Hand-over after the visit to the solar wafer maker

They are fitting out new growing halls and need a crystal puller: a vacuum furnace that melts silicon and draws one single crystal from it. With two similar customers we should plan for 200 machines a year.

What they asked for:

- Ingots 280 to 300 mm across, up to 4.4 m long over the cones, up to 620 kg.
- A charge of 630 kg, molten within 5 hours, in the standard 36 inch quartz crucible (914 mm outside, 600 mm high).
- The finished ingot must come out while the furnace stays hot and under argon, so that they can recharge and pull again.
- Crystal and crucible turn against each other at up to 30 rpm, on axes that agree within 1 mm.
- Growth at 20 mbar of argon. Before heating, the cold vessel must reach 5 Pa.
- If the crucible breaks, the whole melt must stay inside and off every cooled surface of the floor.
- Runs last about 400 hours. Then the furnace is opened and cleaned. There is no crane over the machines.

The hall:

- Clear height 14.5 m, including anything that moves.
- Floor load: 15 t per machine, dry.
- Power 380 V three-phase, 350 kVA per machine.
- Water at 3 bar and 25 °C, up to 450 l/min, returned below 45 °C. An emergency supply at 2 bar must take over by itself. All water lines end in DN50 PN16 flanges.
- The pump line ends in an ISO-F160 flange.

Rectifier, control cabinet, vacuum pumps, hydraulic pack and chiller stand apart and are quoted separately.

Price: they compare us with low bidders. The puller alone must not cost us more than 140,000 euros to build.

**Design reasoning**

**A 4.4 m ingot under a 14.5 m roof**

The ingot must rise from the melt into a space above the furnace. A rigid pull rod would be stiff, but it needs its whole travel again above that space. From melt to gate is 1.6 m, and with the ingot's 4.4 m that makes 6 m on top of a tube that ends at 10.6 m. That is 16.6 m, too high. So the seed hangs on a 4 mm tungsten rope, wound on a drum in a turning head.

The ingot with chuck and weight pulls about 6.2 kN, or 490 MPa over the rope's full circle and more in its strands. The winch gives 1,400 N m on a radius of 80 mm, 17.5 kN. The drum shifts by 5 mm a turn on its own thread, so the rope always leaves it in one place. A sheave on a load pin brings the rope onto the pull axis and weighs the crystal.

The price of a rope is that it swings. With 7.4 m out it does so at about 11 rpm, and that speed has to be avoided at the dip.

**Taking the ingot out hot**

An isolation valve closes the furnace below a receiving tube of 400 mm bore. A full-length door in the tube would need about 9.5 m of seal. Lifting the whole tube off the valve needs one ring 1.3 m round, so the tube lifts and swings aside.

The gate parks in a rear lobe of the valve, swings in and is pressed down 15 mm onto its seal. Once the tube is vented, air adds about 14 kN in the same direction. The tube rises 800 mm. Its foot then passes 130 mm above the top of the gate's drive and swings 90° to the left, where the ingot is lowered beside the frame. There 620 kg hang by a thin silicon neck, so the spot must be fenced, its gate locked until the ingot stands in a cradle.

Tube, head, water and ingot come to about 2 t at 1,215 mm from the lift shaft; with the arm that is 25 kN m. Hubs 2,750 mm apart turn it into 9.1 kN each. Raised, the upper hub stands 1,210 mm above its guide: 11 kN m, or 112 MPa in a 100 mm shaft of C45. The guides' bronze bushes are balls, so they follow the bent shaft.

**Opening the furnace without a crane**

A jib on the same column lifts the lid, then the main shell. The main shell sets the stroke: 1,400 mm brings its foot 180 mm above the top insulation. By weight and vacuum alone it would lift at about 0.13 bar, so three claws hold it down, like the lid. They come off first.

The lid with its water is estimated at 1,720 kg, so the jib is rated at 1,800 kg. At 1,582 mm reach that loads each of its two bearings with about 84 kN. Plain bushes would ride on their edges there, so they are spherical roller bearings. The shaft sees about 340 MPa at its collar's pin hole and is 42CrMo4, which yields at about 650 MPa when quenched and tempered; the hole's notch effect is still to be worked out. Its foot moves sideways under load, so the cylinder has a ball at each end.

At 80 bar that cylinder pushes 40 kN, over twice the 18 kN that the rated load weighs. So the oil manifold has a relief valve for the jib's lift. It is set on each machine with a test weight of 1,800 kg, which the jib must only just raise, and is then sealed.

**Melting and holding 630 kg**

Warming and melting silicon takes about 3 MJ/kg, so 1.9 GJ, or 106 kW over 5 hours before losses. A graphite side heater of 180 kW and a bottom heater of 90 kW leave 160 kW for losses. They run at 60 V and 45 V. Copper bars of 120 x 20 and 80 x 20 mm carry 3,000 and 2,000 A at 1.25 A/mm².

The quartz softens, so a graphite susceptor carries it. It is cut into three petals, which can part as they cool on the quartz. The heater stands 25 mm clear of it.

Under everything lies a graphite tray with a basin 170 mm deep. It holds 280 litres; the charge is 247 litres. Collars round shaft, electrodes and gas ports keep a leak off them.

**Cooled walls inside the floor limit**

A single wall with coils outside stays hot between the coils. Two skins with water between them cool evenly. Each 10 mm more on the inner skin would add about 0.7 t over the two shells, so it stays thin. The inner wall is 10 mm at 1,600 mm bore. Vacuum inside and 4 bar of water outside press it with 5 bar, 40 MPa. Buckling governs: between flanges 1,340 mm apart it comes at about 19 bar, 3.8 times the load, where 3 is usual.

Price sets the steels. In shells, lid, valve and tube the inner skins are 316L; outer skins and joint flanges are 304L. Frame and column are painted S235 from stock tube, because stainless there would buy nothing.

**Two rotations on one line**

The crucible's carriage runs on two profile rails, with a 32 x 5 ball screw, over 510 mm. Its load is about 12 kN and the drive gives 30 kN. Welded bellows seal the stroke, and ferrofluid cartridges seal both turning shafts. Ribbed belts drive crucible and head at up to 35 rpm. The head stands on a stage with three M24 levelling posts, which set the head's axis plumb.

**What 200 a year allows**

That number does not pay for castings. Structure is sawn tube and laser- or flame-cut plate, welded, with seats machined afterwards where they must line up. Shells are rolled sheet, and flanges are turned from rolled rings. The lid's heads are spun. The silicone boots over the live electrode ends are pressed in a mould. Graphite is turned and milled dry.

Motors, cylinders, slides, bearings, ferrofluid seals, water and gas valves, gauges and the quartz crucible are bought.

**Water that cannot be shut in**

Twelve circuits leave one header through valves. Each returns through a flow and temperature monitor with a check valve instead of a hand valve, so no connected jacket can be closed at both ends. Both supplies enter through check valves: 3 bar keeps the 2 bar supply shut until it fails.

**Order of assembly**

1. Frame, then column.
2. Crucible drive, then baseplate with electrodes and exhaust; the stand is shimmed to the baseplate.
3. Bus bars, lower shell, hot zone from the floor up, main shell.
4. Lid with heat shield and cooling jacket, then the valve.
5. Guides, jib cylinder, jib, arm, tube cylinder.
6. Tube, seed, head.
7. Pendant, water, gas and cables, then the electrode boots and the pendant's covers.

**Check against the brief**

- Ingot: met. The tube takes 4.85 m over the cones; the narrowest bore, in the cooling jacket, is 362 mm.
- Ingot mass: met by the winch, 17.5 kN for 6.2 kN. Not shown for rope and neck: the rope's breaking load is missing, and the neck, drawn 6 mm thick, bears 215 MPa. Before release that load must be specified, and the neck's thickness set from silicon's strength. The rope, the chuck and the seed with its neck are to be proof-tested.
- Charge and crucible: met for the melt, 247 litres in about 330, and the lift carries 700 kg. Lumps don't fit in one go: 630 kg is 270 litres of solid, 82% of the crucible, and loose lumps fill little over half. The recharging hopper must add the rest during melting; the melting time is to be tested.
- Ingot out of a hot furnace: provided for; the gate's tightness when hot is to be tested. For recharging, a hopper to hang on the rope is still to be designed.
- Rotation: met, 35 rpm. Axes within 1 mm: to be set and measured on each machine.
- 5 Pa before heating, 20 mbar of argon during growth, runs of 400 hours: to be tested.
- Melt kept in: the basin is large enough, 280 litres for 247. The leak's way there, through drains in the insulation, is to be tested.
- Opening without a crane: missed in part. The jib lifts lid and main shell off and swings them aside, but cannot lower them to the floor; the lid stays more than 3 m up. The hall needs a platform there, with a trolley to roll the lid clear, as the main shell comes to the same spot. The lid's mass is an estimate with only 80 kg in hand, so weigh the first one.
- Height: met, 12.86 m with the tube raised.
- Mass: 12.5 t dry by estimate, to be weighed.
- Power: open. About 280 kW fits into 350 kVA only if the rectifier's power factor times its efficiency is at least 0.8, and that leaves nothing for the pumps and the hydraulic pack. The rectifier must be specified for 380 V and a better figure, and all loads added up in kVA.
- Water: 270 kW into 400 l/min warms it by 10 K, to about 35 °C. The flow through each circuit, and the change-over, are to be tested.
- Flanges: met, DN50 PN16 on the water lines and ISO-F160 on the furnace's pump line. The tube's own pump line ends in a KF25 port, which the hall must serve too.
- Cost: not costed. It must be before release, for the limit leaves 11 euros a kilo. Painted S235, 304L for outer skins and joint flanges, and stock tube and plate serve it.

Weak spots; I accept none of them:

- At full lift the crucible's floor is 76 mm below the seed's lowest point, so the melt level drops during the last 76 mm. The crucible's stroke must grow by that much, and the top insulation make room for the rim, which now stops 30 mm under it, unless growth trials prove the ingot's end sound.
- Relief valves open at 0.05 bar, but steam from a water leak could outrun them, and the claws would keep its pressure in. The relief must be sized for that steam, which hot graphite can turn into twice its volume of hydrogen and carbon monoxide, and blow off outside the hall. The claws must be checked at the pressure that is then reached.
- The insulation is listed as ceramic fibre board, which stands for rigid carbon felt and lies bare on the hearth. The list must name the felt, and its outgassing at heat, and how it bears spilt melt, must be proved.

**Steam below, heavy loads above**

The model that follows doesn't have the relief for steam, the fence round the hanging ingot, the hopper, or the platform with its trolley yet. They hold up its release, as do the insulation, the crucible's stroke, the strength of rope, neck and jib shaft, and the costing.

design.py (build123d, millimetres) builds the pieces and their assembly, and ends with product, the parts list, where each made piece names the folder of its shop programs. Its other words: bodies: what moves as one, the first standing still; joins: how the copies of a body hold; joints: a tree, each at 0 in the pose drawn; stops: copies that meet at the end of a range; couples: gears, screws, belts and cables; springs: their two ends; cables: drawn only; order: each copy with the way it comes from, and how far; show: about six seconds of the product at work; stands: false if it is held, hung or bolted down; mounted: what a wall, door or bench holds; tube: a soft hose that may be pinched shut; in_place: wound, tied or threaded where it sits; yearly: how many are made in a year; spec: the ratings, loads, sizes and flows of such a product; turn: leaves its place by turning; drives: what moves each axis; tools: tool points with their payload; unit: two parts of one bought reducer or screw; harnesses: wires and cables with their ends, holds and runs, cut to length; fills: oil, gas, sand, potting or vacuum in a vessel, not drawn; tolerances: datums, sizes and fits that matter, by piece. Part 1 of 10:

FILE: design.py
"""Czochralski silicon crystal puller: 1600 bore furnace, 36 inch crucible, 300 mm ingots.

The pull axis is z, the hatch faces -y, and the column stands behind the frame's left corner."""
from collections import namedtuple
from functools import cache
from math import acos, asin, atan2, ceil, cos, degrees, hypot, pi, radians, sin, sqrt, tan

from build123d import *

# ---- Main heights and bores
DECK_Z = 2000  # top of the frame
BASE_Z = 2020  # underside of the baseplate
FLOOR_Z = 2075  # furnace floor
JOINT_Z = 2570  # lower shell to main shell
LID_Z = 4000  # main shell to lid
VALVE_Z = 4690  # lid to valve
TUBE_Z = 5000  # valve to receiving tube
TUBE_TOP = 10595
STAGE_Z = 10885  # top of the head's levelling stage
TURNTABLE_Z = 11155  # top of the head's turntable
FURNACE_BORE, FURNACE_D = 1600, 1700
THROAT = 400  # bore of neck, valve and tube
# ---- Standard parts
CAP_HEADS = {4: (7, 3), 5: (8.5, 4), 6: (10, 5), 8: (13, 6), 10: (16, 8), 12: (18, 10), 16: (24, 14), 20: (30, 17)}  # head, key
HEX_HEADS = {10: (16, 6.4), 16: (24, 10), 24: (36, 15)}  # across flats, height
NUTS = {20: (30, 18), 24: (36, 21.5), 48: (75, 24)}
WASHER = (16, 8.4, 1.6)  # M8
CIRCLIPS = {40: (37.5, 4.5, 1.75), 70: (67, 6.5, 2.5)}  # DIN 471: groove, width, thickness
CLEAR = {4: 4.5, 6: 6.6, 8: 9, 10: 11, 12: 13.5, 16: 17.5, 20: 22, 24: 26}
# Rolling bearings: bore, inner ring, outside, width
BEARINGS = {7602025: (25, 38, 52, 15), 6206: (30, 40.2, 62, 16), 6212: (60, 76, 110, 22), 6218: (90, 112.4, 160, 30), 24020: (100, 115, 150, 50)}
KF = {25: (40, 26.2, 28, 24), 50: (75, 52.2, 57, 50)}  # ISO 2861: outside, recess, tube, bore
WEB = 3.9  # a centring ring holds two flanges so far apart
GROOVE_DEPTH, GROOVE_WIDTH = 0.78, 1.3  # of an O-ring's cord
PRESS = 0.04  # interference of a press fit
PIN_GRIP = 0.03  # a dowel's hole is reamed so much under it
THREAD_PLAY = 0.2  # a thread that runs is so much under its size, ISO 965 6g
ROOT_GAP = 1  # of a butt weld
EDGE_BREAK = 0.5  # of rims that a hand meets
BAR_CORNER = 1  # the rolled edges of flat bar
G_HALF = (21, 1.814)  # ISO 228, G1/2
FACE_SEAL, FACE_SEAL_L = (22.2, 1.814), 14  # 7/8-14 UNF, the metal-gasket face seal for 1/2 inch tube
SOCKET_OUT = {12: 10, 23: 18}  # M12 and M23 sockets stand so far out of their units
CENTRE = ((0, 0),)
HOME = Location()
UP, DOWN, LEFT, RIGHT, FRONT, BACK = (0, 0, 1), (0, 0, -1), (-1, 0, 0), (1, 0, 0), (0, -1, 0), (0, 1, 0)
WAYS = {"+Z": HOME, "-Z": Rot(180, 0, 0), "+X": Rot(0, 90, 0), "-X": Rot(0, -90, 0), "+Y": Rot(-90, 0, 0), "-Y": Rot(90, 0, 0)}


def circle(d, n, start=0, about=(0, 0)):
    """n places on a pitch circle."""
    return [(about[0] + x, about[1] + y) for x, y in (polar(d / 2, start + 360 * k / n) for k in range(n))]


def grid(us, vs):
    return [(u, v) for u in us for v in vs]


def both(size, middle=0):
    return middle - size, middle + size


# ---- Frame and column
FRAME = 960  # half the deck's width
OUTRIGGER = 260  # the sills and the rear beam reach so much further left
BEAM, BEAM_WALL = 150, 8
BRACE, BRACE_WALL = 120, 6
END_CAP = 6
FOOT_L, FOOT_H = 280, 100
RAIL, INNER, LEFT_END = FRAME - BEAM / 2, FRAME - BEAM, -FRAME - OUTRIGGER
SILL_Z, SILL_TOP = FOOT_H + BEAM / 2, FOOT_H + BEAM
BEAM_Z, BEAM_UNDER = DECK_Z - BEAM / 2, DECK_Z - BEAM
KNEE_RUN, DIAGONAL_RUN = 255, 1450  # both at 45 degrees
OUTRIGGER_RUN, OUTRIGGER_LEAN = 180, 30
REAR_RUN, REAR_LEAN = 280, 15
REAR_BRACE_X = LEFT_END + BEAM + REAR_RUN
MID_RAIL_Z = 1205
MID_RAIL_X = REAR_BRACE_X - (BEAM_UNDER - MID_RAIL_Z) * tan(radians(REAR_LEAN)) + BRACE / 2 / cos(radians(REAR_LEAN))
DRIVE_RAIL_X = 240
DECK_BOLTS = circle(1890, 8, 22.5)
COLUMN_X, COLUMN_Y, COLUMN, COLUMN_WALL = -690, 1550, 350, 10  # two square tubes, one behind the other
COLUMN_JOINT, COLUMN_TOP, COLUMN_PLATE = 1980, 8310, 40
COLUMN_L = COLUMN_TOP - COLUMN_JOINT - COLUMN_PLATE
COLUMN_AT = Pos(COLUMN_X, COLUMN_Y)
COLUMN_TUBES = grid([0], both(COLUMN / 2))
COLUMN_CAP_FIXING = grid([0], both(300))  # holes that hold it down while its edges are broken
COLUMN_BOLTS = grid(both(213), (-390, -200, 0, 200, 390))
GUSSET_W, GUSSET_T = 65, 15
GUSSETS = [COLUMN_AT * Rot(0, 0, turn) * Pos(reach, side) for turn, reach, sides in (
    (180, COLUMN / 2, (-300, -100, 100, 300)), (90, COLUMN, both(110)), (0, COLUMN / 2, (-300, -100, 100, 300)), (270, COLUMN,
        both(110))) for side in sides]
TIE_ZS = (SILL_Z, MID_RAIL_Z, 1878)
BUS_BEAM_SCREWS = (-420, 0, 420)

# ---- Baseplate, electrodes and exhaust
BASE_D, BASE_RIM, BASE_T = 1940, 22, FLOOR_Z - BASE_Z
WATER_D, WATER_DEPTH, WATER_COVER = 1660, 24, 10  # the baseplate's water space
SHELL_SEAL, SPIGOT_D, SPIGOT_H, SPIGOT_LEAD, SPIGOT_PLAY = (1640, 10), 1623, 15, 10, 1.5  # the spigots lead a slung shell home
SHAFT_HOLE = 150
SIDE_R, SIDE_ANGLE, BOTTOM_R, BOTTOM_ANGLE = 470, -45, 260, 52  # electrodes of the two heaters
ELECTRODES = circle(2 * SIDE_R, 2, SIDE_ANGLE) + circle(2 * BOTTOM_R, 2, BOTTOM_ANGLE)
ELECTRODE_D, ELECTRODE_HOLE, ELECTRODE_SEAL, INSULATOR_T = 48, 60, (66, 4), 10
ELECTRODE_Z, ELECTRODE_COLLAR, STUD_D = FLOOR_Z + INSULATOR_T, 25, 36
BUS_WS, BUS_T, BUS_Z, BUS_START, BUS_END = (120, 120, 80, 80), 20, 1800, 25, 1080  # 1.25 A/mm2
CONTACT_D, CONTACT_Z = 40, -110  # the electrode is plain below its thread
BUS_CLAMP_W, BUS_CLAMP_H, BUS_CLAMP_YS, BUS_CLAMP_SLIT = 80, 50, (-50, BUS_START + 80), 3
BUS_CLAMP_SCREW, BUS_CLAMP_Z = [(-34, BUS_CLAMP_H / 2)], BUS_Z + BUS_T
TERMINAL_X, TERMINAL_YS, TERMINAL_H, TERMINAL_T = 425, (920, BUS_END + 50), 230, 2  # the box over the bars' ends
TERMINAL_SCREWS, TERMINAL_RELIEF = grid(both(235), [932]), 3
EXHAUST_X, EXHAUST_Y, EXHAUST_Z, EXHAUST_D, EXHAUST_WALL = 600, 330, 820, 159, 3
EXHAUST_PORTS = grid(both(EXHAUST_X), [EXHAUST_Y])
ISO_D, ISO_T, ISO_BORE, ISO_BOLTS = 225, 16, 153, circle(200, 8, 22.5)  # ISO 1609, ISO-F160
COLLECTOR, COLLECTOR_WALL, COLLECTOR_L = 200, 5, 220
ELBOW_Z = EXHAUST_Z + EXHAUST_X  # the branches fall at 45 degrees
EXHAUST_SIDES = [Pos(0, EXHAUST_Y) * Rot(0, 0, turn) for turn in (180, 0)]
CLEANING_L, CLEANING_SCREWS = 60, circle(200, 4, 45)  # the ports through which the branches are brushed
CLEANING_PORTS = [side * Pos(0, 0, EXHAUST_Z) * Rot(0, 225, 0) * Pos(0, 0, COLLECTOR / 2 + CLEANING_L) for side in EXHAUST_SIDES]
THROTTLE_Y, THROTTLE_T, THROTTLE_TOP, OUTLET_Y, OUTLET_Z = 1230, 60, 125, 1520, 450
THROTTLE_AT, THROTTLE_FACE = Pos(0, THROTTLE_Y, EXHAUST_Z), THROTTLE_T / 2 + WEB
THROTTLE_SCREWS, VANE_SCREWS = grid(both(42), [0]), grid([0], both(40))
BELLOWS_SCREWS, BELLOWS_SEAL = circle(234, 6, 30), (202, 5)
STAND_HEAD_SCREWS = grid([-335], both(55))
BASE_ISLANDS, COVER_LEDGE = [(270, CENTRE), (190, [(-300, 0)]), (100, ELECTRODES), (240, EXHAUST_PORTS)], 5
CLAW_R, CLAW_SIDES = 897, [Rot(0, 0, 45 * k) for k in range(8)]  # the lower shell's claws
WATER_RIB, WATER_RIBS = 24, ((-600, -420, 900), (-320, -900, 620), (0, -680, 900), (332, -900, 610), (600, -420, 900))  # x, from y, to y
STAY_D, STAY_XS, STAY_YS = 36, (-715, -460, -160, 166, 466, 715), range(-770, 771, 140)  # lands between the ribs
BASE_NIPPLES, AIR_DOME_D, AIR_DOME_Z = grid(both(730), [0]), 56, WATER_DEPTH + 10  # the outlet draws from a dome, and takes the air along
NIPPLE_D, NIPPLE_L = 33, 30
ELBOW_UP, ELBOW_OUT, ELBOW_BORE, FERRULE_D = 25, 60, 12, 27  # hose fittings, DN16
COUPLING_L, AIR_COUPLING_L = 70, 40  # quick couplings part the lines of lid and main shell
ELECTRODE_L, ELECTRODE_BORE, WATER_HEAD_THREAD, ROD_SEAL = 325, 25, (27, 2), (23, 3)
WATER_HEAD_H, WATER_HEAD_FLAT, WATER_HEAD_FLOOR, WATER_HEAD_PORT, WATER_HEAD_WEB = 75, 24, 4, -22, (-52, -38)
SEAL_LEAD, SEAL_LEAD_ANGLE = 3, 20  # ISO 3601-2: the electrode's mouth leads the water head's O-ring in
WATER_HEAD_GROOVE, WATER_HEAD_NECK = (SEAL_LEAD, SEAL_LEAD + 4), 35  # the ring lies behind that lead-in
ELECTRODE_THREAD_ZS = (WATER_HEAD_GROOVE[1] + 1 - ELECTRODE_L, WATER_HEAD_NECK + 3 - ELECTRODE_L)
ELECTRODE_TUBE, SHAFT_TUBE, SHAFT_TUBE_SEAT = (14, 1), (20, 1.5), 19.2  # dip tubes, which bring the water to the hot end
BOOT_WALL, BOOT_SLIT, BOOT_LAP = 2.5, 1, 15  # the boots' sleeves reach so far over the hoses
WATER_HEADS = [Pos(x, y, ELECTRODE_Z - ELECTRODE_L) * Rot(0, 0, turn) for (x, y), turn in zip(ELECTRODES, (0, 0, 0, -90))]

# ---- Crucible drive
CRUCIBLE_STROKE = 510
TABLE_Z, TABLE_T = 820, 40  # top of the carriage at its lowest
TABLE = Pos(0, 0, TABLE_Z)
STAND_FOOT_Z = SILL_Z + BRACE / 2
STAND_SHIM = 3  # ground to the gap that the welded frame leaves under the baseplate
STAND_Z, STAND_TOP, STAND_BACK, STAND_FACE, STAND_FLOOR = STAND_FOOT_Z + 25, BASE_Z - STAND_SHIM - 20, -300, -225, -285
STAND_CHANNEL, STAND_FOOT_SCREWS = 130, grid([-262], both(180))
RAIL_YS, RAIL_Z, RAIL_L, RAIL_HOLES = both(108), 440, 920, range(20, 920, 160)  # size 30 profile rails
SADDLE_X, SADDLE_FACE, SADDLE_H = STAND_FACE + 45, STAND_FACE + 75, 340
RUNNERS, RUNNER_SCREWS = grid(RAIL_YS, (-280, -110)), grid(both(20), both(20))
SCREW_X, SCREW_LEAD, NUT_Z, NUT_SCREWS = -235, 5, -300, circle(65, 4, 45)
NUT_BRACKET_SCREWS = grid(both(42), (NUT_Z + 15, NUT_Z + 55))
SCREW_BLOCK_H = 50
SCREW_BLOCK_ZS = (TABLE_Z - SADDLE_H, TABLE_Z + CRUCIBLE_STROKE)  # their inner faces stop the saddle
SCREW_BLOCKS = [Pos(SCREW_X, 0, SCREW_BLOCK_ZS[0]), Pos(SCREW_X, 0, SCREW_BLOCK_ZS[1]) * Rot(180, 0, 0)]
LEDGE_TOP, LEDGE_X = SCREW_BLOCK_ZS[0] - SCREW_BLOCK_H, STAND_FLOOR + 8
SCREW_BLOCK_SCREWS = grid(both(45), [-SCREW_BLOCK_H / 2])
LIFT_GEAR_AT, LIFT_GEAR_SCREWS = Pos(SCREW_X, 0, STAND_Z + 25), grid(both(40), (20, 80))
HOUSING_SCREWS = circle(244, 6)
SPINDLE_BEARING_ZS, SPINDLE_END, SPINDLE_TOP = (-160, -270), -355, 930
SPINDLE_KEY = (10, 8, 32)
CRUCIBLE_PULLEY, DRIVE_PULLEY, CRUCIBLE_BELT_Z, BELT_W, BELT_T = 216, 72, -320, 30, 4
TURN_MOTOR = (110, -165)
MOTOR_SHAFT, MOTOR_KEY, SET_SCREW_Z = 22, (6, 6, 28), -11
TURN_MOTOR_SCREWS = circle(130, 4, 45, TURN_MOTOR)
MOTOR_PLATE_Z, MOTOR_PLATE_T = -365, 20
MOTOR_POSTS = [(-112, -112), (0, 152), (152, -35)]
UNION_TURN, UNION_SCREWS = 35, circle(104, 2, 90)
UNION_AT = TABLE * Pos(0, 0, MOTOR_PLATE_Z) * Rot(0, 0, UNION_TURN)
UNION_PORT_ZS, UNION_OUT, UNION_SEAT, UNION_WEB = (-125, -75), 95, -55, (-110, -90)
SPINDLE_SPIGOT, SPINDLE_BORE, ROD_KEY_UP = 70, 36, 25
SPINDLE_KEYS = ((BEARINGS[6218][0], CRUCIBLE_BELT_Z + 22), (SPINDLE_SPIGOT, SPINDLE_TOP + ROD_KEY_UP))  # diameter and height
CARRIAGE_X, CARRIAGE_YS, CARRIAGE_CORNER, GUARD_T, GUARD_BACK = 175, (-232, 170), 20, 1.5, SADDLE_FACE + 10
GUARD_SCREWS = grid((-100, 70), [-TABLE_T / 2]) + [(70, MOTOR_PLATE_Z + MOTOR_PLATE_T / 2)]
BELT_RIBS, RIB_PITCH, RIB_DEPTH, RIB_ROOT, RIB_ANGLE = 8, 3.56, 3.5, 0.6, 40  # ISO 9982, PK
LIFT_SWITCHES = grid([0], (TABLE_Z + NUT_Z + 5, TABLE_Z + NUT_Z + 65 + CRUCIBLE_STROKE))  # they see the nut bracket

# ---- Shells and hot zone
FLANGE_D, FLANGE_T, SHELL_WALL, SHELL_JACKET = 1750, 45, 10, 6
LOWER_H, MAIN_H = JOINT_Z - FLOOR_Z - 2 * FLANGE_T, LID_Z - JOINT_Z - 2 * FLANGE_T
NIPPLE_ANGLE, NIPPLE_EDGE = 80, 50  # water goes in low and out high, at the back
SHELL_BAFFLE, BAFFLE_T = (FURNACE_BORE + 2 * SHELL_WALL, 33, 10), 4  # bore, width and degrees of gap
PROBE_ANGLE, PROBE_Z = -117, JOINT_Z - FLANGE_T - 35
CLAMPS = [Rot(0, 0, angle) * Pos(FLANGE_D / 2, 0, LID_Z) for angle in (-173, -53, 67)]
JOINT_CLAMPS = [Rot(0, 0, angle) * Pos(FLANGE_D / 2, 0, JOINT_Z) for angle in (-130, -10, 110)]  # clear of the probe port and the hoses
CLAMP_SCREW = [(CLAW_R - FLANGE_D / 2, 0)]
FELT_D, LINER_D, LINER_BORE = 1560, 1210, 1180
HEARTH_Z, LINER_TOP, COVER_T, TOP_FELT_Z, COVER_BORE = 2350, 3690, 20, 3790, 900
POST_D, POST_HOLE, POST_SOCKET = 90, 110, 65
SPILL_WALL, SPILL_RIM, SPILL_COLLAR, SPILL_LANDS = 15, 185, 176, circle(1196, 6)
FELT_Z, DRAINS, SLEEVE_PROUD = FLOOR_Z + SPILL_RIM, circle(760, 8, 22.5), 20
POST_Z, HEATER_FOOT_Z, HEATER_FOOT_T = ELECTRODE_Z + ELECTRODE_COLLAR, 2390, 30
HEATER_D, HEATER_BORE, HEATER_Z, HEATER_H, HEATER_SLOTS, HEATER_FLAT = 1060, 1010, 2850, 450, 8, 525
LEG_BOLTS = grid(both(35), [40])
HEATER_SIDES = [Rot(0, 0, SIDE_ANGLE + turn) for turn in (0, 180)]
PYROMETER_ANGLE, PYROMETER_Z = SIDE_ANGLE + 9.5 * 90 / HEATER_SLOTS, 3150  # it faces the middle of a picket of the side heater
FELT_SIGHT, LINER_SIGHT = 50, 40  # the holes that it looks through
DUCT_ANGLES, DUCT_D, DUCT_Z = [degrees(atan2(y, x)) for x, y in EXHAUST_PORTS], 150, 2460
DUCT_H = DUCT_Z + DUCT_D / 2 - HEARTH_Z
SPILL_HOLES = ((SHAFT_HOLE, CENTRE), (POST_HOLE, ELECTRODES), (DUCT_D, EXHAUST_PORTS))
BOTTOM_HEATER, HEATER_SLOT, HEATER_BRIDGE, HEATER_SEAT = (760, 200), 12, 75, (150, 80)
MEANDER_ANGLES, MEANDER_BRIDGES = range(20, 161, 10), (55, 60)
ROD_Z, TRAY_Z, SUSCEPTOR_Z, CRUCIBLE_Z = TABLE_Z + SPINDLE_TOP, 2450, 2520, 2550
CRUCIBLE_D, CRUCIBLE_H, CRUCIBLE_WALL = 914, 600, 14  # 36 inch
PETALS, PETAL_KERF, PETAL_FOOT, TRAY_D, TRAY_LIP = 3, 2, 900, 958, 60
TENON, TENON_H, MORTISE_H, ROD_D = ((-20, 0, 35), (20, 0, 35)), 45, 48, 130  # by which the support rod turns the tray
SHIELD_RODS = grid(both(535), [-316])

# ---- Lid, its lifts and the isolation valve
CROWN_R, KNUCKLE_R, SKIRT_Z = 1360, 262, 95  # outer head, DIN 28013
KNUCKLE_X = FURNACE_D / 2 - KNUCKLE_R
CROWN_Z = SKIRT_Z - sqrt((CROWN_R - KNUCKLE_R) ** 2 - KNUCKLE_X ** 2)
LID = Pos(0, 0, LID_Z)
NECK_D, NECK_Z, NECK_JACKET_Z, NECK_FLANGE_D, NECK_FLANGE_T = 510, 452, 494, 630, 35
NECK_TOP = VALVE_Z - LID_Z - NECK_FLANGE_T
NECK_SCREWS, THROAT_SEAL = circle(580, 8, 22.5), (415, 7)
RIB_ANGLES = (-120, -60, 60, 120)
DOME_Z = lambda r: CROWN_Z + sqrt(CROWN_R ** 2 - r ** 2)
SIGHT_TILT = 23  # window and camera look at the melt
WINDOW_R, WINDOW_FACE, WINDOW_WALL, WINDOW_LAP = 540, 95, 15, 20
WINDOW_AT = Pos(0, -WINDOW_R, DOME_Z(WINDOW_R)) * Rot(SIGHT_TILT, 0, 0) * Pos(0, 0, WINDOW_FACE)
WINDOW = ((-150, 0, 40), (150, 0, 40))
PANE_ROOM = 0.5  # all round the cut pane, so that its edge never bears on the frame
WINDOW_SCREWS = grid((-150, -50, 50, 150), both(78)) + grid(both(228), [0])
CAMERA_R, CAMERA_PANE = 555, (80, 10)
CAMERA_AT = Rot(0, 0, -132) * Pos(CAMERA_R, 0, DOME_Z(CAMERA_R)) * Rot(0, SIGHT_TILT, 0) * Pos(0, 0, 90)
LENS_THREAD, HOLDER_H = (52, 0.75), 35
INNER_HEAD_INSET = (FURNACE_D - FURNACE_BORE) / 2 - SHELL_WALL
MANDREL_STEPS = 24  # each arc of a spun head is drawn in so many steps, which lie within 0.1 of it
LID_BAFFLE_R, LID_BAFFLE_H, LID_BAFFLE_GAP = 464, 32, 70  # open under the window
GAUGE_PORTS = [Pos(x, 0, 455) for x in both(720)]
GAUGE_PORT_L, PORT_L = 240, 215  # each port passes through both skins, and is welded to each all round
LID_NIPPLE_R = 700
LID_NIPPLE = Pos(0, LID_NIPPLE_R, DOME_Z(LID_NIPPLE_R)) * Rot(-degrees(asin(LID_NIPPLE_R / CROWN_R)), 0, 0) * Pos(0, 0, -8)
OUTLET_ANGLE, OUTLET_R, OUTLET_UP = 135, 230, 17  # the lid's water leaves through the neck flange, at its highest point
OUTLET_D, OUTLET_BORE, OUTLET_L = 25, 14, 175
PORT_D, PORT_SEAL, PORT_SCREWS, LIFT_BASE_T = 80, ELECTRODE_SEAL, circle(106, 4, 45), 25
JACKET_PIPES = grid(both(415), [0])
LID_PORTS = [Pos(x, y, z) * Rot(0, 0, 180 * (x < 0)) for places, z in ((JACKET_PIPES, 600), (SHIELD_RODS, 490)) for x, y in places]
LID_LIFTS = [LID * port for port in LID_PORTS]
JACKET_LIFTS, SHIELD_LIFTS = LID_LIFTS[:2], LID_LIFTS[2:]
JACKET_TRAVEL, SHIELD_TRAVEL = (-200, 200), (-200, 0)
JACKET_ARM_Z, SHIELD_ARM_Z = 430, 360  # the lift arms above their ports
LIFT_ARMS = [lift * Pos(0, 0, z) for lifts, z in ((JACKET_LIFTS, JACKET_ARM_Z), (SHIELD_LIFTS, SHIELD_ARM_Z)) for lift in lifts]
SLIDER_X, SLIDE_BACK, SLIDER_ZS, SLIDE_END, SLIDE_MOTOR_Z = 72, 110, (-70, 80), 25, 70  # two blocks in a row bear the arm's moments
SLIDE_FLOOR = SLIDE_BACK - 12  # the slider passes over the tips of the rail's screws
SLIDER_W, SLIDER_SCREWS = 48, grid(both(14), (42, 68))
LIFT_ARM_W, LIFT_ARM_CHEEK = 64, 5
JACKET_POST_H, SHIELD_POST_H = (z + SLIDER_ZS[1] + travel[1] + SLIDE_END
    for z, travel in ((JACKET_ARM_Z, JACKET_TRAVEL), (SHIELD_ARM_Z, SHIELD_TRAVEL)))
JACKET_SLIDE_SCREWS, SHIELD_SLIDE_SCREWS = (grid(both(18), (140, top - 12)) for top in (JACKET_POST_H, SHIELD_POST_H))
SHIELD_Z, CARRIER_T, CARRIER_D, CARRIER_BORE = TOP_FELT_Z - SHIELD_TRAVEL[0], 30, 1070, 930
SHIELD_ROD_D, SHIELD_STUD = 50, 28
SHIELD_FELT = ((560, 490, -554, -490), (680, 530, -490, -420), (710, 620, -420, -280), (760, 690, -280, -170), (796, 750, -170, -80))
JACKET_Z, JACKET_RING_H, JACKET_SOCKET, JACKET_TAIL = SHIELD_Z + 50, 50, 15, 55
JACKET_BORE, JACKET_CHANNEL, JACKET_CHANNEL_H, JACKET_D = 720, (730, 760), 28, 880
CONE_H, CONE_TAPER, CONE_WALL, DIVIDER_GAP = 535, 18.5, 5, 40
JACKET_PIPE_L = LIFT_ARMS[0].position.Z - JACKET_Z - JACKET_RING_H + JACKET_SOCKET
SHIELD_ROD_L = LIFT_ARMS[2].position.Z - SHIELD_Z - CARRIER_T
VALVE = ((0, 0, 330), (120, 250, 290), (0, 500, 330))  # its plan; the gate parks in the rear lobe
VALVE_FLOOR, VALVE_RIM, VALVE_COVER = 35, 25, 30
VALVE_WALL_Z, VALVE_RIM_Z = VALVE_Z + VALVE_FLOOR, TUBE_Z - VALVE_COVER - VALVE_RIM
VALVE_SCREWS = circle(636, 12, 180)[:6] + [(398, 250)] + circle(636, 12, 30, (0, 500))[:6] + grid([-318], (125, 250, 375))
VALVE_PORTS = ((50, -73, 110), (25, -50, 45))  # KF size, angle, height
VALVE_NIPPLES = grid([0], (45, 175))
VALVE_SKINS, VALVE_GROOVE, VALVE_GROOVE_DEPTH = ((30, 42), (8, 18)), (22.5, 29.5), 4  # wall, jacket and seal, measured in from the edge
VALVE_BAFFLE_Z, VALVE_BAFFLE_END = 110, -220
GLAND_ZS, GLAND_SEAL, GLAND_SEAL_ZS, GLAND_BUSH, BARB = (-110, 50), (40, 4), (-6, 10), (46, 40.3, 28), 0.35
GATE_PIVOT, GATE_LIFT, GATE_D, GATE_T = (-200, 250), 15, 444, 25
GATE_ARM, GATE_ANGLE = hypot(*GATE_PIVOT), degrees(atan2(GATE_PIVOT[1], -GATE_PIVOT[0]))
GATE_Z = VALVE_WALL_Z + GATE_LIFT + GATE_T  # top of the gate
GATE_AT, GATE_SCREWS = Pos(*GATE_PIVOT, GATE_Z) * Rot(0, 0, GATE_ANGLE), circle(70, 4, 45)
GATE_DRIVE = Pos(*GATE_PIVOT, TUBE_Z) * Rot(0, 0, 180 - GATE_ANGLE)
GATE_POSTS, GATE_POST_H, GATE_ACTUATOR_ZS, GATE_CYLINDER_SCREWS = grid([0], both(65)), 275, (125, 245), grid(both(28), both(28))
GATE_POST_D = 19.8  # ground under the actuator's bushes, for the scatter of the posts' tapped holes
SEAT_PINS = circle(535, 3, -100)
GATE_BOSS, GATE_SHIELD_D, GATE_SHIELD_T = 3, 380, 1.5
AIR_PORT_X, GATE_AIR_PORTS = 145, grid(both(25), [GATE_ACTUATOR_ZS[0] + 60])

# ---- Lifts, swing arm and jib
PIVOT_OFF, PAD_T = 200, 30  # lift shafts from the column's faces
ARM_PIVOT = (COLUMN_X, COLUMN_Y - COLUMN - PIVOT_OFF)
JIB_PIVOT = (COLUMN_X + COLUMN / 2 + PIVOT_OFF, COLUMN_Y)
ARM_REACH, JIB_REACH = hypot(*ARM_PIVOT), hypot(*JIB_PIVOT)
ARM_ANGLE, JIB_SWING = (degrees(atan2(-y, -x)) for x, y in (ARM_PIVOT, JIB_PIVOT))
TUBE_LIFT, TUBE_SWING, JIB_LIFT, JIB_OUT = 800, -90, 1400, 20
JIB_EYE_OFF = 305
HOIST_HOLES = circle(2 * JIB_EYE_OFF, 2, JIB_SWING)  # in the valve's cover, plumb under the jib's eyes
LIFTS = [Pos(*ARM_PIVOT), Pos(*JIB_PIVOT) * Rot(0, 0, 90)]  # their +y points at the column
ARM_AT, JIB_AT = LIFTS[0] * Rot(0, 0, ARM_ANGLE), Pos(*JIB_PIVOT)
PAD_Y = PIVOT_OFF - PAD_T
SHAFT_D, BUSH_D, HUB_H = 100, 120, 110
BUSH_SEAT = BUSH_D - PRESS / 2
JIB_BEARING_Z = (HUB_H - BEARINGS[24020][3]) / 2  # the jib's hubs bear 84 kN each, on spherical rollers that follow the shaft's bending
ROLLERS_D, ROLLERS_ZS = 136, (5, 45)
GUIDE_ZS = ((6865, 8130), (5560, 8130))
JIB_FOOT_Z = 2300  # a fifth guide, in whose bush the jib's cylinder stands and sways
SHAFT_GUIDES = [lift * Pos(0, 0, z) for lift, zs in zip(LIFTS, GUIDE_ZS) for z in zs]
GUIDES, KEYED_GUIDES = [*SHAFT_GUIDES, LIFTS[1] * Pos(0, 0, JIB_FOOT_Z)], SHAFT_GUIDES[::2]
BALL_D, BALL_W, GUIDE_MOUTH, RUNNING_FIT = 140, 70, 122, 0.1  # the guides' bushes are balls, which follow the shafts' bending
GUIDE_SCREWS = grid(both(108), (28, 82))
GUIDE_FIXING = [*grid(both(68), [55]), (0, 150)]  # holes that hold it down on the mill
GUIDE_KEY, GUIDE_KEY_H, KEYWAY_BED, GUIDE_KEY_SCREWS = 20, 40, SHAFT_D / 2 - 9, grid(both(45), [90])
GUIDE_R, HUB_R, CROSS_PIN = 85, 90, 20
HANGER_H, HANGER_SCREWS = 220, grid(both(82), (40, 110, 180))
HANGER_PINS = grid(both(45), (40, 180))  # dowels of the stop pins' size, which take the cylinder's full thrust
CHEEK_X, CHEEK_YS = 125, (15, 90)
OVERTRAVEL = 10  # the tube stands on its seal before the piston reaches its floor
CYLINDERS = ((210, 160, TUBE_LIFT + OVERTRAVEL, 1290), (105, 80, JIB_LIFT, 1640))  # outside, piston, stroke, length
LIFT_RODS = ((90, TUBE_LIFT), (70, JIB_LIFT))  # diameter, and the lift that is left
SWAY_GAP = 5  # under the jib's cylinder and under its shaft
CYLINDER_ZS = (5560, JIB_FOOT_Z + HUB_H + SWAY_GAP + CYLINDERS[1][3])  # their upper faces
HANGER, JIB_CYLINDER_AT = (lift * Pos(0, 0, z) for lift, z in zip(LIFTS, CYLINDER_ZS))
OIL_PORT_X, OIL_PORT_OFF, OIL_PORT_UPS = 75, 28, (25, 65)  # on the load-holding valve
LEAK_PIPE, LEAK_TUBE_ZS = (70, -105), (-1500, -980)
END_SWITCH_Y, END_SWITCH_Z = -15, -140
ROD_OUT, ROD_SPIGOT, PIN_UP = 120, 60, 32  # the rod's shoulder above the flange; the cross pin above the shoulder
JIB_ROD_OUT, FOOT_PIN_Z = 20, JIB_FOOT_Z - 12
ARM_Z, ARM_TOP = 5790, 8650
SHAFT_CAP_Z = ARM_TOP + 2 * OVERTRAVEL  # the shaft sinks on without pulling the arm down
GEAR_Z = CYLINDER_ZS[0] + ROD_OUT
GEAR_MODULE, GEAR_TEETH, PINION_TEETH, GEAR_W, BACKLASH = 5, 36, 24, 40, 0.2
TEETH_Z = ARM_Z - 5 - GEAR_W
PINION_U = GEAR_MODULE * (GEAR_TEETH + PINION_TEETH) / 2
PINION_BORE, PINION_KEY = 35, SPINDLE_KEY
SWING_ANGLES = (ARM_ANGLE, 0)  # of the pinions, in the lifts' frames
SWINGS = [lift * Rot(0, 0, angle) for lift, angle in zip(LIFTS, SWING_ANGLES)]
PINIONS = [swing * Pos(PINION_U, 0, TEETH_Z) * Rot(0, 0, (180 + angle * GEAR_TEETH) / PINION_TEETH) for swing, angle in zip(SWINGS, SWING_ANGLES)]
SEAT_U, SEAT_Z, SWING_CASE_H = 340, ARM_Z - 20, 180
SEAT_SCREWS = grid(both(45), both(52))
SPINE_U = 125  # from the shaft to the spine
ROOT_U, ARM_END = SPINE_U + BEAM, 820
ARM_BEAM_H, ARM_W, ARM_PITCH, STILE_WALL = 160, 80, 1300, 5
ARM_BEAM_ZS = [ARM_Z + ARM_BEAM_H / 2 + k * ARM_PITCH for k in range(3)]
ARM_HUB_ZS = (ARM_Z, 7125, ARM_TOP - HUB_H)
BAY_H, BAY_ZS = ARM_PITCH - ARM_BEAM_H, [z + ARM_PITCH / 2 for z in ARM_BEAM_ZS[:2]]
WEB_T, WEB_HOLE, WEB_HOLES = 10, 265, grid([505], (-280, 240))
WEB_RIBS = ((610, 475, 35), (520, -20, -58), (430, -495, 28))  # middle and slope
BRACKET_T, BRACKET_BOLTS = 20, grid((520, 620, 780), both(40))
BRACKET_FIXING = [(570, 0), *grid([830], both(60))]  # holes that hold it down on the mill
JIB_Z, JIB_TOP, JIB_END, JIB_TIP_H, JIB_FLANGE_W, JIB_FLANGE = 5600, 6250, 1975, 220, 100, 15
JIB_SLOPE = degrees(atan2(JIB_TOP - JIB_Z - 10 - JIB_TIP_H, JIB_END - ROOT_U))
JIB_HOLES = ((450, 305, 260), (1000, 270, 200), (1505, 233, 125))  # along, up, diameter
JIB_SOLE_END, JIB_ARCH = 1560, (1700, 240, 32)  # the arch between the eyes: along, span, rise
SPINE_VENT, SPINE_VENT_Z = 6, 420  # the jib's spine is capped behind both flanges, and vented between its hubs
JIB_SHAFT_Z, JIB_COLLAR_Z = CYLINDER_ZS[1] + JIB_ROD_OUT + SWAY_GAP, JIB_TOP + 0.5

# ---- Receiving tube
TUBE_D, TUBE_WALL, TUBE_JACKET, TUBE_FOOT_T, TUBE_HEAD_T, TUBE_COVER_T, TUBE_FLANGE_D = 470, 6, 4, 25, 30, 25, 550
BARREL_Z = TUBE_Z + TUBE_FOOT_T
BARREL_H = TUBE_TOP - TUBE_HEAD_T - BARREL_Z
TUBE_SCREWS = circle(515, 8, 22.5)
HATCH_Z, HATCH_NOZZLE, HATCH_FACE, HATCH_D, HATCH_T, HATCH_SEAL = 5375, 280, 290, 380, 25, (290, 5)
HATCH_AT = Pos(0, -HATCH_FACE, HATCH_Z) * Rot(90, 0, 0)
HATCH_EAR, HATCH_HINGE, HATCH_FLAT, HATCH_SWING, HATCH_SCREW_L = 207, 80, 170, 90, 45
HATCH_SWITCH = (-24, 36)  # in the lug; it bars pumping and heating while the hatch is open
HATCH_LUG_T = 22  # the switch's face lies 1 behind the shut hatch
SIGHT_Z, SIGHT_NOZZLE, SIGHT_FACE, SIGHT_D, SIGHT_SEAL, SIGHT_SCREWS = 10200, 200, 285, 320, (135, 4), circle(270, 6)
SIGHT_PANE = (150, 15)
SIGHT_AT = Pos(-SIGHT_FACE, 0, SIGHT_Z) * Rot(0, 0, -90) * Rot(90, 0, 0)
STAGE_POSTS, STAGE_D, STAGE_T = circle(350, 3), 410, 25
STAGE_POST_H = STAGE_Z + 25 - TUBE_TOP - TUBE_COVER_T
TUBE_NIPPLE_ANGLE, TUBE_BAFFLE = 70, (THROAT + 2 * TUBE_WALL, 24, 20)
TUBE_PORTS = grid([40], (5200, 5420))  # angle and height of its gauge and its pump valve
PUMP_VALVE_LEG = 70  # KF50, axis to face
PUMP_VALVE_SIDE = Pos(-PUMP_VALVE_LEG, 0, WEB + PUMP_VALVE_LEG) * Rot(0, -90, 0)
HOSE_TAIL_L = 70  # of the adaptor on that flange
TUBE_INLET_ANGLE, TUBE_INLET_R, LID_INLET_ANGLE, LID_INLET_UP = 90, 185, 150, 15  # argon
WELD_SOCKET = 5  # the inlets stand so deep in their flanges

# ---- Pull head
STAGE, TURNTABLE = Pos(0, 0, STAGE_Z), Pos(0, 0, TURNTABLE_Z)
HEAD_HOUSING_H, HEAD_FOOT_SCREWS, HEAD_TOP_SCREWS, HEAD_SEAL = 145, circle(198, 6, 30), circle(198, 4, 45), SIGHT_SEAL
HEAD_BEARING_ZS = (66, 123)
TURNTABLE_T, HEAD_FLANGE_T, HEAD_SCREWS, ROPE_SEAL = 25, 25, circle(110, 4, 45), GLAND_SEAL
HEAD_SHAFT_TOP = TURNTABLE_Z - TURNTABLE_T - STAGE_Z
HEAD_PULLEY, HEAD_BELT_Z, HEAD_MOTOR = 240, 175, (-290, 0)
HEAD_MOTOR_SCREWS = circle(75, 4, 45, HEAD_MOTOR)
HEAD_PLATE_FIXING = [(-135, 0), *grid([-215], both(35))]  # holes that hold the motor's plate down on the mill
DRUM_Y, DRUM_UP, DRUM_D, DRUM_L, DRUM_LEAD, DRUM_SHIFT, ROPE_D = 100, 130, 160, 124, 5, -8, 4
WINCH = TURNTABLE * Pos(0, DRUM_Y, DRUM_UP) * Rot(0, 90, 0)  # its z is the drum's axis
WINCH_SIDES = [WINCH * Rot(0, 180, 0), WINCH]
DRUM_BARREL, DRUM_FLANGE_D, DRUM_TAIL, DRUM_THREAD, RUN_OUT = 108, 168, 103, 70, 8
ROPE_BED, ROPE_GROOVE = (DRUM_D - ROPE_D) / 2, (1.7, 1.2)  # the groove's width at its root and its depth; its flanks lie at 45 degrees
ANCHOR_Z, ANCHOR_SCREWS = (RUN_OUT - DRUM_BARREL) / 2, grid((55, 67), [0])
DRUM_SWITCH_R, DRUM_SWITCH_Z, DRUM_SWITCH_SEAL = 106.5, 96, (16, 3)  # each sees a flange of the drum at one end of the seed's travel
BLOCK_X, BLOCK_YS, BLOCK_H, WINCH_BORE = 70, (-55, 230), 265, 196
BLOCK_SCREWS, TOWER_SCREWS = grid(both(50), [190]), grid(both(61), (-35, 90, 210))
POT_END, POT_SCREWS, POT_SEAL, POT_END_SCREWS, POT_END_SEAL = 230, circle(232, 6), BELLOWS_SEAL, circle(92, 4, 45), ELECTRODE_SEAL
POT_FLOOR, TRAVERSE_SCREWS = POT_END - 30, circle(120, 4)
SPLINE_NUT_D, SPLINE_NUT_L, SPLINE_NUT_SCREWS = 60, 100, circle(76, 2, 30) + circle(76, 2, -30)
SPLINE_FLANGE_D, SPLINE_FLANGE_T, SPLINE_FLATS = 92, 14, 64  # the flange lies in a slot of the drum, and drives it by its flats
RISER_Y = DRUM_Y + DRUM_D / 2  # the rope rises here, and falls on the pull axis
ROPE_HOLES = [(0, 0), (0, RISER_Y)]
TOWER = TURNTABLE * Pos(0, 0, BLOCK_H)
TOWER_X, TOWER_H, SHEAVE_UP, TOWER_FLOOR, TOWER_COVER_T = 40, 355, 215, -20, 15
TOWER_FACE, LOAD_PIN, SHEAVE_HUB = TOWER_X + TOWER_COVER_T, [(RISER_Y / 2, SHEAVE_UP)], BEARINGS[6206][3]
COVER_SADDLES, TOWER_SADDLES, SADDLE_T = grid([0], (290, 110)), grid([0], (90, 260)), 9  # tie mounts
TOWER_ROOM, TOWER_FOOT_T, TOWER_CORD, PIN_BOSS_X = (-22, 202, 45, 327), 15, 3, -SHEAVE_HUB - 0.2
TOWER_COVER_SCREWS = grid((-44, 221), (40, 187, 335))
SHEAVE = TOWER * Pos(0, RISER_Y / 2, SHEAVE_UP) * Rot(0, 90, 0)
WINCH_GEAR_X, WORM_UP = 340, 240
WINCH_GEAR_SCREWS = grid(both(32), both(65, DRUM_Y))
COUNTERWEIGHT = (-330, 0)
MAST_H, MAST_HOLE_Z, MAST_SCREWS, SLIP_RING_H = 100, 32, grid([0], both(45)), 112
AMPLIFIER_Y, AMPLIFIER_L, AMPLIFIER_H, AMPLIFIER_LID, AMPLIFIER_ROUND, AMPLIFIER_FLOOR, AMPLIFIER_LEDGE = 142, 168, 100, 15, 8, 6, 14
AMPLIFIER = TOWER * Pos(0, AMPLIFIER_Y, TOWER_H)
AMPLIFIER_SCREWS, AMPLIFIER_LID_SCREWS = grid([10], both(22)), grid([0], both(70))
BOARD_T, AMPLIFIER_BOARD, AMPLIFIER_BOARD_HOLES = 1.6, (60, 110), grid(both(23), both(48))
GLAND_THREAD, AMPLIFIER_GLANDS = (12, 1.5), grid(range(-33, 34, 22), [86])  # slip ring, load pin, lower and upper limit
AMPLIFIER_HEADERS = [(-21, y) for y, _ in AMPLIFIER_GLANDS]
SLIP_RING = TOWER * Pos(0, 0, TOWER_H + MAST_H)
CONDUIT_D, CONDUIT_X, CONDUIT_UP, CONDUIT_SCREWS = 28, 625, 50, grid([0], both(25))
CONDUIT_WALL, CONDUIT_BEND, CONDUIT_LEGS, CONDUIT_SKEW = 2, 85, (560, 660), -14  # its lower leg passes behind the housing
CONDUIT_FOOT = Pos(CONDUIT_X, 0) * Rot(0, 0, CONDUIT_SKEW) * Pos(-CONDUIT_LEGS[0], 0)
CONDUIT_CLAMPS = [STAGE * CONDUIT_FOOT * Pos(20, 0), SLIP_RING * Pos(0, 0, SLIP_RING_H)]
SEED_Z, SEED_TRAVEL = 7400, (-2600, 4250)  # the seed's tip, and the rope paid out
CHUCK_Z, CHUCK_SOCKET, WEIGHT_Z, WEIGHT_H = SEED_Z + 90, 44, SEED_Z + 220, 300
SEED_PIN, CHUCK_LEDGE, INGOT_D, INGOT_L = (8.5, 55), 44, 300, 1800
ROPE_PER_DEGREE = pi * DRUM_D / 360

# ---- Pendant, water headers and gas panel
PENDANT_JOINTS = ((-205, 1335), (1245, 185), (1385, 40), (1405, -475))  # its hinge on the column, and the three pivots
LINK_ANGLES = [degrees(atan2(b[1] - a[1], b[0] - a[0])) for a, b in zip(PENDANT_JOINTS, PENDANT_JOINTS[1:])]
LINK_SPANS = [hypot(b[0] - a[0], b[1] - a[1]) for a, b in zip(PENDANT_JOINTS, PENDANT_JOINTS[1:])]
KNUCKLE_D, KNUCKLE_H, KNUCKLE_FLAT, KNUCKLE_GAP, SPIGOT = 100, 130, 40, 2, 40
JOURNAL_H, CABLE_WAY, CABLE_UP, CABLE_ROOM = 62, 25, 92, 60  # the pendant's cable runs through its knuckles
LINK_ZS = [4110 + k * (KNUCKLE_H + KNUCKLE_GAP) for k in range(3)]
LINK_STARTS = [Pos(*at, z) * Rot(0, 0, angle) for at, z, angle in zip(PENDANT_JOINTS, LINK_ZS, LINK_ANGLES)]
LINK_ENDS = [Pos(*at, z) * Rot(0, 0, angle + 180) for at, z, angle in zip(PENDANT_JOINTS[1:], LINK_ZS, LINK_ANGLES)]
STOP_R, STOP_ARC, STOP_HOLES = 32, 45, (36, 0, 300)  # each pivot's stop pin stands in one of three holes
STOP_D, STOP_L, STOP_SEAT = 12, 26, 17
LINK_SECTION = (100, 60, 4)
PENDANT_SWING = 115  # the pendant swings back, out of the way of what hangs on the jib
HINGE_D, HINGE_FLANGE, HINGE_FLANGE_T, HINGE_W, HINGE_H, HINGE_STOP_R = 70, 140, 25, 130, 140, 58
HINGE = Pos(*PENDANT_JOINTS[0], LINK_ZS[0] - HINGE_FLANGE_T)  # the underside of the spindle's flange
HINGE_PIN = polar(HINGE_STOP_R, 180 - PENDANT_SWING / 2)
PANEL_W, PANEL_H, PANEL_D, PANEL_T, PANEL_CORNER, PANEL_Z, PANEL_TURN = 650, 460, 120, 3, 35, 4125, -30
PANEL_AT = Pos(*PENDANT_JOINTS[3]) * Rot(0, 0, PANEL_TURN)
PANEL = PANEL_AT * Pos(0, -PANEL_D / 2, PANEL_Z) * Rot(90, 0, 0)  # its face, z toward the operator
PANEL_NECK = LINK_ZS[2] - KNUCKLE_GAP - PANEL_Z - PANEL_H / 2
PIVOT_SHOULDERS = [end * Pos(0, 0, KNUCKLE_H) for end in LINK_ENDS[:2]] + [PANEL_AT * Pos(0, 0, LINK_ZS[2] - KNUCKLE_GAP)]
PANEL_PIVOT_SCREWS = circle(76, 4, 15)
SCREEN_X, SCREEN_W, SCREEN_H = -32, 445, 355
SCREEN_SCREWS = grid(both(SCREEN_W / 2 - 10), both(120))
BUTTONS, LAMP_X = grid([238], (138, 55, -56, -132)), 205
HANDLE_YS, HANDLE_OUT, HANDLE_D, HANDLE_BEND = both(165), 62, 20, 30
PANEL_TABS = grid(both(240), both(PANEL_H / 2 - PANEL_T - 10))
PANEL_BOARD, PANEL_BOARD_HOLES, PANEL_BOARD_XY, STANDOFF = (110, 70), grid(both(48), both(28)), (130, 15), (7.1, 10)
PANEL_FLOOR = PANEL_AT * Pos(*PANEL_BOARD_XY, PANEL_Z - PANEL_H / 2)
PANEL_HEADERS = [(-30, 12), (-30, -12), (44, -12), (44, 12), (31, -14), (31, 2), (31, 18)]  # cable, screen, stop, start, reset, lamp, signal
HEADER, HEADER_WALL, HEADER_CORNER, HEADER_CAP = 80, 12, 14, 5  # wall and top take the whole thread of a valve
BRANCH_PITCH, BRANCH_D, BRANCH_ELBOW = 100, G_HALF[0], 105
MONITOR_W, MONITOR_Z = 44, 50  # the flow monitors of the return branches
HEADER_Z, TALL_BRANCHES, SHORT_BRANCHES, STAY_ZS = 110, 13, 5, (420, 1320)
HEADERS = [Pos(x, y, HEADER_Z) * Rot(0, 0, turn)  # their valves stand on +x
           for x, y, turn in ((LEFT_END - 100, RAIL, -90), (FRAME + 70, FRAME + 50, 0), (1290, RAIL, 180))]
HEADER_HS = [BRANCH_PITCH * n + 30 for n in (TALL_BRANCHES, TALL_BRANCHES + 1, SHORT_BRANCHES)]
BRANCH_ZS = [range(65, height, BRANCH_PITCH) for height in HEADER_HS]
SPARE_BRANCHES, SENSOR_ZS = (1, 7, 0), (900, 1030, 300)  # the lowest branches are kept for pumps and rectifier
WATER_PIPE, WATER_Z, WATER_END, STANDPIPE_X, STANDPIPE_TOP, CROSS_ZS, FLUSH_Z = 60.3, 170, 1560, -1570, 605, (175, 570), 330
WATER_WALL, CROSS_PIPE, GAS_WALL = 3, (21.3, 2.6), 1.2
MAIN_HOLE, CROSS_HOLE = 50, 16
CHECK_VALVE_L = 100
WATER_MAIN_L = WATER_END - RAIL - HEADER / 2 - CHECK_VALVE_L
GAS_FACE = COLUMN_X - COLUMN / 2 - 10
GAS_YS, MFC_Z, GAS_VALVE_ZS, GAS_TUBE, GAS_OFF = (1420, 1640), 3825, (4050, 4200, 4350), 12.7, 20
MFC_SCREWS, GAS_VALVE_SCREWS = [(-48, -90), (48, 90)], [(-32, -13), (32, 13)]
PIPE_CLAMP_Z, REGULATOR_AT, AIR_SET_AT = 5545, (1720, 2790), (1690, 6800)
GAS_SCREWS = [(y + u, MFC_Z + v) for y in GAS_YS for u, v in MFC_SCREWS] + [(y + u, z + v) for y, z in grid(GAS_YS, GAS_VALVE_ZS)
    for u, v in GAS_VALVE_SCREWS]
UNIT_SCREWS = grid(both(72), [0])
SEAT_SWITCH_AT = Pos(COLUMN_X - 125, COLUMN_Y - COLUMN - 10, ARM_HUB_ZS[1] + HUB_H / 2) * Rot(0, 0, 90) * Rot(90, 0, 0)

FLAG_XS, FLAG_FACE, FLAG_Z = (-150, -105), 69, SEAT_SWITCH_AT.position.Z - 5  # its target, 6 before it
ARM_BOX_AT = ARM_AT * Pos(ROOT_U + 125, 0, ARM_BEAM_ZS[2] + ARM_BEAM_H / 2 + 10) * Rot(0, 90, 0) * Rot(90, 0, 0)
OIL_BLOCK_AT = Pos(COLUMN_X - 60, COLUMN_Y + COLUMN + 10, 3400) * Rot(0, 0, -90)
OIL_BLOCK_PORTS, OIL_BLOCK_END = grid([-40], both(25)), 120
BOX_PADS = [Pos(COLUMN_X + COLUMN / 2 + 10, y, z) * Rot(0, 0, 180) for y, z in ((1430, 1050), (1790, 3000))] + [
    Pos(COLUMN_X - 60, COLUMN_Y + COLUMN + 10, 4280) * Rot(0, 0, -90),
    Plane((0, 800, VALVE_Z - 90), FRONT, LEFT).location]  # the signal boxes of base, lifts, gas and lid
UNIT_PADS = [Pos(GAS_FACE, *REGULATOR_AT), Pos(GAS_FACE, *AIR_SET_AT), SEAT_SWITCH_AT, ARM_BOX_AT, OIL_BLOCK_AT, *BOX_PADS]  # their units lie on -x
GAS_LINK_L, GAS_BLOCK, GAS_BORE, GAS_BEND = 60, 25, 10, 38
GAS_BLOCK_Z, GAS_BLOCK_YS = MFC_Z - 120 - GAS_LINK_L - GAS_BLOCK / 2, (GAS_YS[0] - 20, GAS_YS[1] + 20)
RISER_Z = GAS_VALVE_ZS[-1] + 45 + GAS_LINK_L
RISER_L = PIPE_CLAMP_Z + 45 - RISER_Z
REGULATOR_OUT = (52, 40)  # its outlet, beside and above its middle
GAS_FEED = (REGULATOR_AT[0] + REGULATOR_OUT[0] - GAS_BLOCK_YS[1], GAS_BLOCK_Z - REGULATOR_AT[1] - REGULATOR_OUT[1] - GAS_LINK_L)  # its two legs
TIE_BAR_W, TIE_BAR_T, LANES, LANE_PITCH, FIRST_LANE = 30, 4, 7, 32, 40  # slotted bars that hoses and cables are tied to
TIE_FOOT_L, TIE_FOOT_T = 100, 3
CONNECTOR_PLATE, CONNECTOR_T = Pos(COLUMN_X + 35, COLUMN_Y + COLUMN, 600), 6  # the cabinet's cables plug in under it
CONNECTORS, CONNECTOR_THREAD = grid((85, -85), range(110, 390, 55)), (25, 1.5)
BULKHEADS = {"Bulkhead socket": (1, 4, 5, 7, 8, 9, 10, 12), "Power socket": (2, 3, 6, 11)}  # neither takes the other's plug
PUMP_PORT, PUMP_PORT_OUT, PROBE_PORT_L = (0, 370), 45, 92  # the auxiliary pump couples on under the plate
EARTH_SEAT, STRAP_ZS, STRAP_X = 12, both(200, COLUMN_JOINT), 915  # earth studs and their straps
DECK_STUDS = [Pos(STRAP_X, 480, DECK_Z), Pos(STRAP_X, 195, BASE_Z + BASE_RIM)]

# ---- Sockets of the bought units: thread, foot and way out
SERVOS = {"Lift motor": (80, 210), "Winch motor": (115, 215)}  # flange and length
GATE_AIR_INLET = Pos(AIR_PORT_X, *GATE_AIR_PORTS[0]) * WAYS["+X"]
BUILT_ON = {"Lift motor": ("Lift gearbox", Pos(62, -58, 50) * WAYS["-Y"]), "Swing motor": ("Swing gearbox", Pos(0, 0, -SWING_CASE_H) * WAYS["-Z"])}
GEAR_MOTORS = {"Crucible motor": (115, 235), "Head motor": (68, 275)}
SOCKETS = {
    **{name: [(23, (-size / 2, 0, length - 60), "-X")] for name, (size, length) in SERVOS.items()},
    **{name: [(23, (0, size / 2 - 4, 55 - length), "+Y")] for name, (size, length) in GEAR_MOTORS.items()},
    **{name: [(12, (SLIDE_BACK + 78, 0, SLIDE_MOTOR_Z), "+X")] for name in ("Jacket slide", "Shield slide")},
    **{name: [(12, (outside / 2 + 22, END_SWITCH_Y, END_SWITCH_Z - z), "+X") for z in (0, stroke)]
       for name, (outside, _, stroke, _) in zip(("Tube cylinder", "Jib cylinder"), CYLINDERS)},
    "Throttle motor": [(12, (-30, 0, 95), "-X")],
    **{name: [(12, (0, 0, 29), "+Z")] for name in ("Proximity switch", "Hatch switch", "Drum switch")},
    "Camera": [(12, (0, -115, 155), "-Y")],
    "Pyrometer": [(12, (19, 0, 55), "+X")],
    "Vacuum gauge": [(12, (0, 0, 45), "+Z")],
    "Gate actuator": [(12, (118, -45, GATE_ACTUATOR_ZS[0] + 60), "-Y")],
    "Gate cylinder": [(12, (54, -16, 75), "-Y")],
    "Swing motor": [(12, (0, 0, 145), "+Z")],
    "Pump valve": [(12, (0, 0, WEB + PUMP_VALVE_LEG + 115), "+Z")],
    "Slip ring": [(23, (0, 38, 35), "+Y"), (12, (0, -38, 35), "-Y")],
    "Load pin": [(12, (-20, 0, TOWER_FACE + 22), "-X")],
    "Touch screen": [(23, (-SCREEN_X, -40, -75), "+Y")],
    "Water sensor": [(12, (0, 0, 80), "+Z")],
    "Flow monitor": [(12, (x, -MONITOR_W / 2, MONITOR_Z), "-Y") for x in both(11)],
    "Flow controller": [(12, (-68, 35, 40), "+Y")],
    "Gas valve": [(12, (-62, 25, 0), "+Y")],
    "Air regulator": [(12, (-41, 55, -50), "+Y")],
    "Seat switch": [(12, (-60, 0, -20), "-Z")],
    "Oil block": [(12, (-124, 0, z), "-X") for z in both(55)],
    "Signal box": [(23, (-56, 0, 0), "-X")] + [(12, (-31, y, z), way) for z, way in ((30, "+Z"), (-30, "-Z")) for y in range(-45, 46, 30)],
    **{name: [(23, (0, 0, 6), "+Z"), (23, (0, 0, -8), "-Z")] for name in BULKHEADS},
}
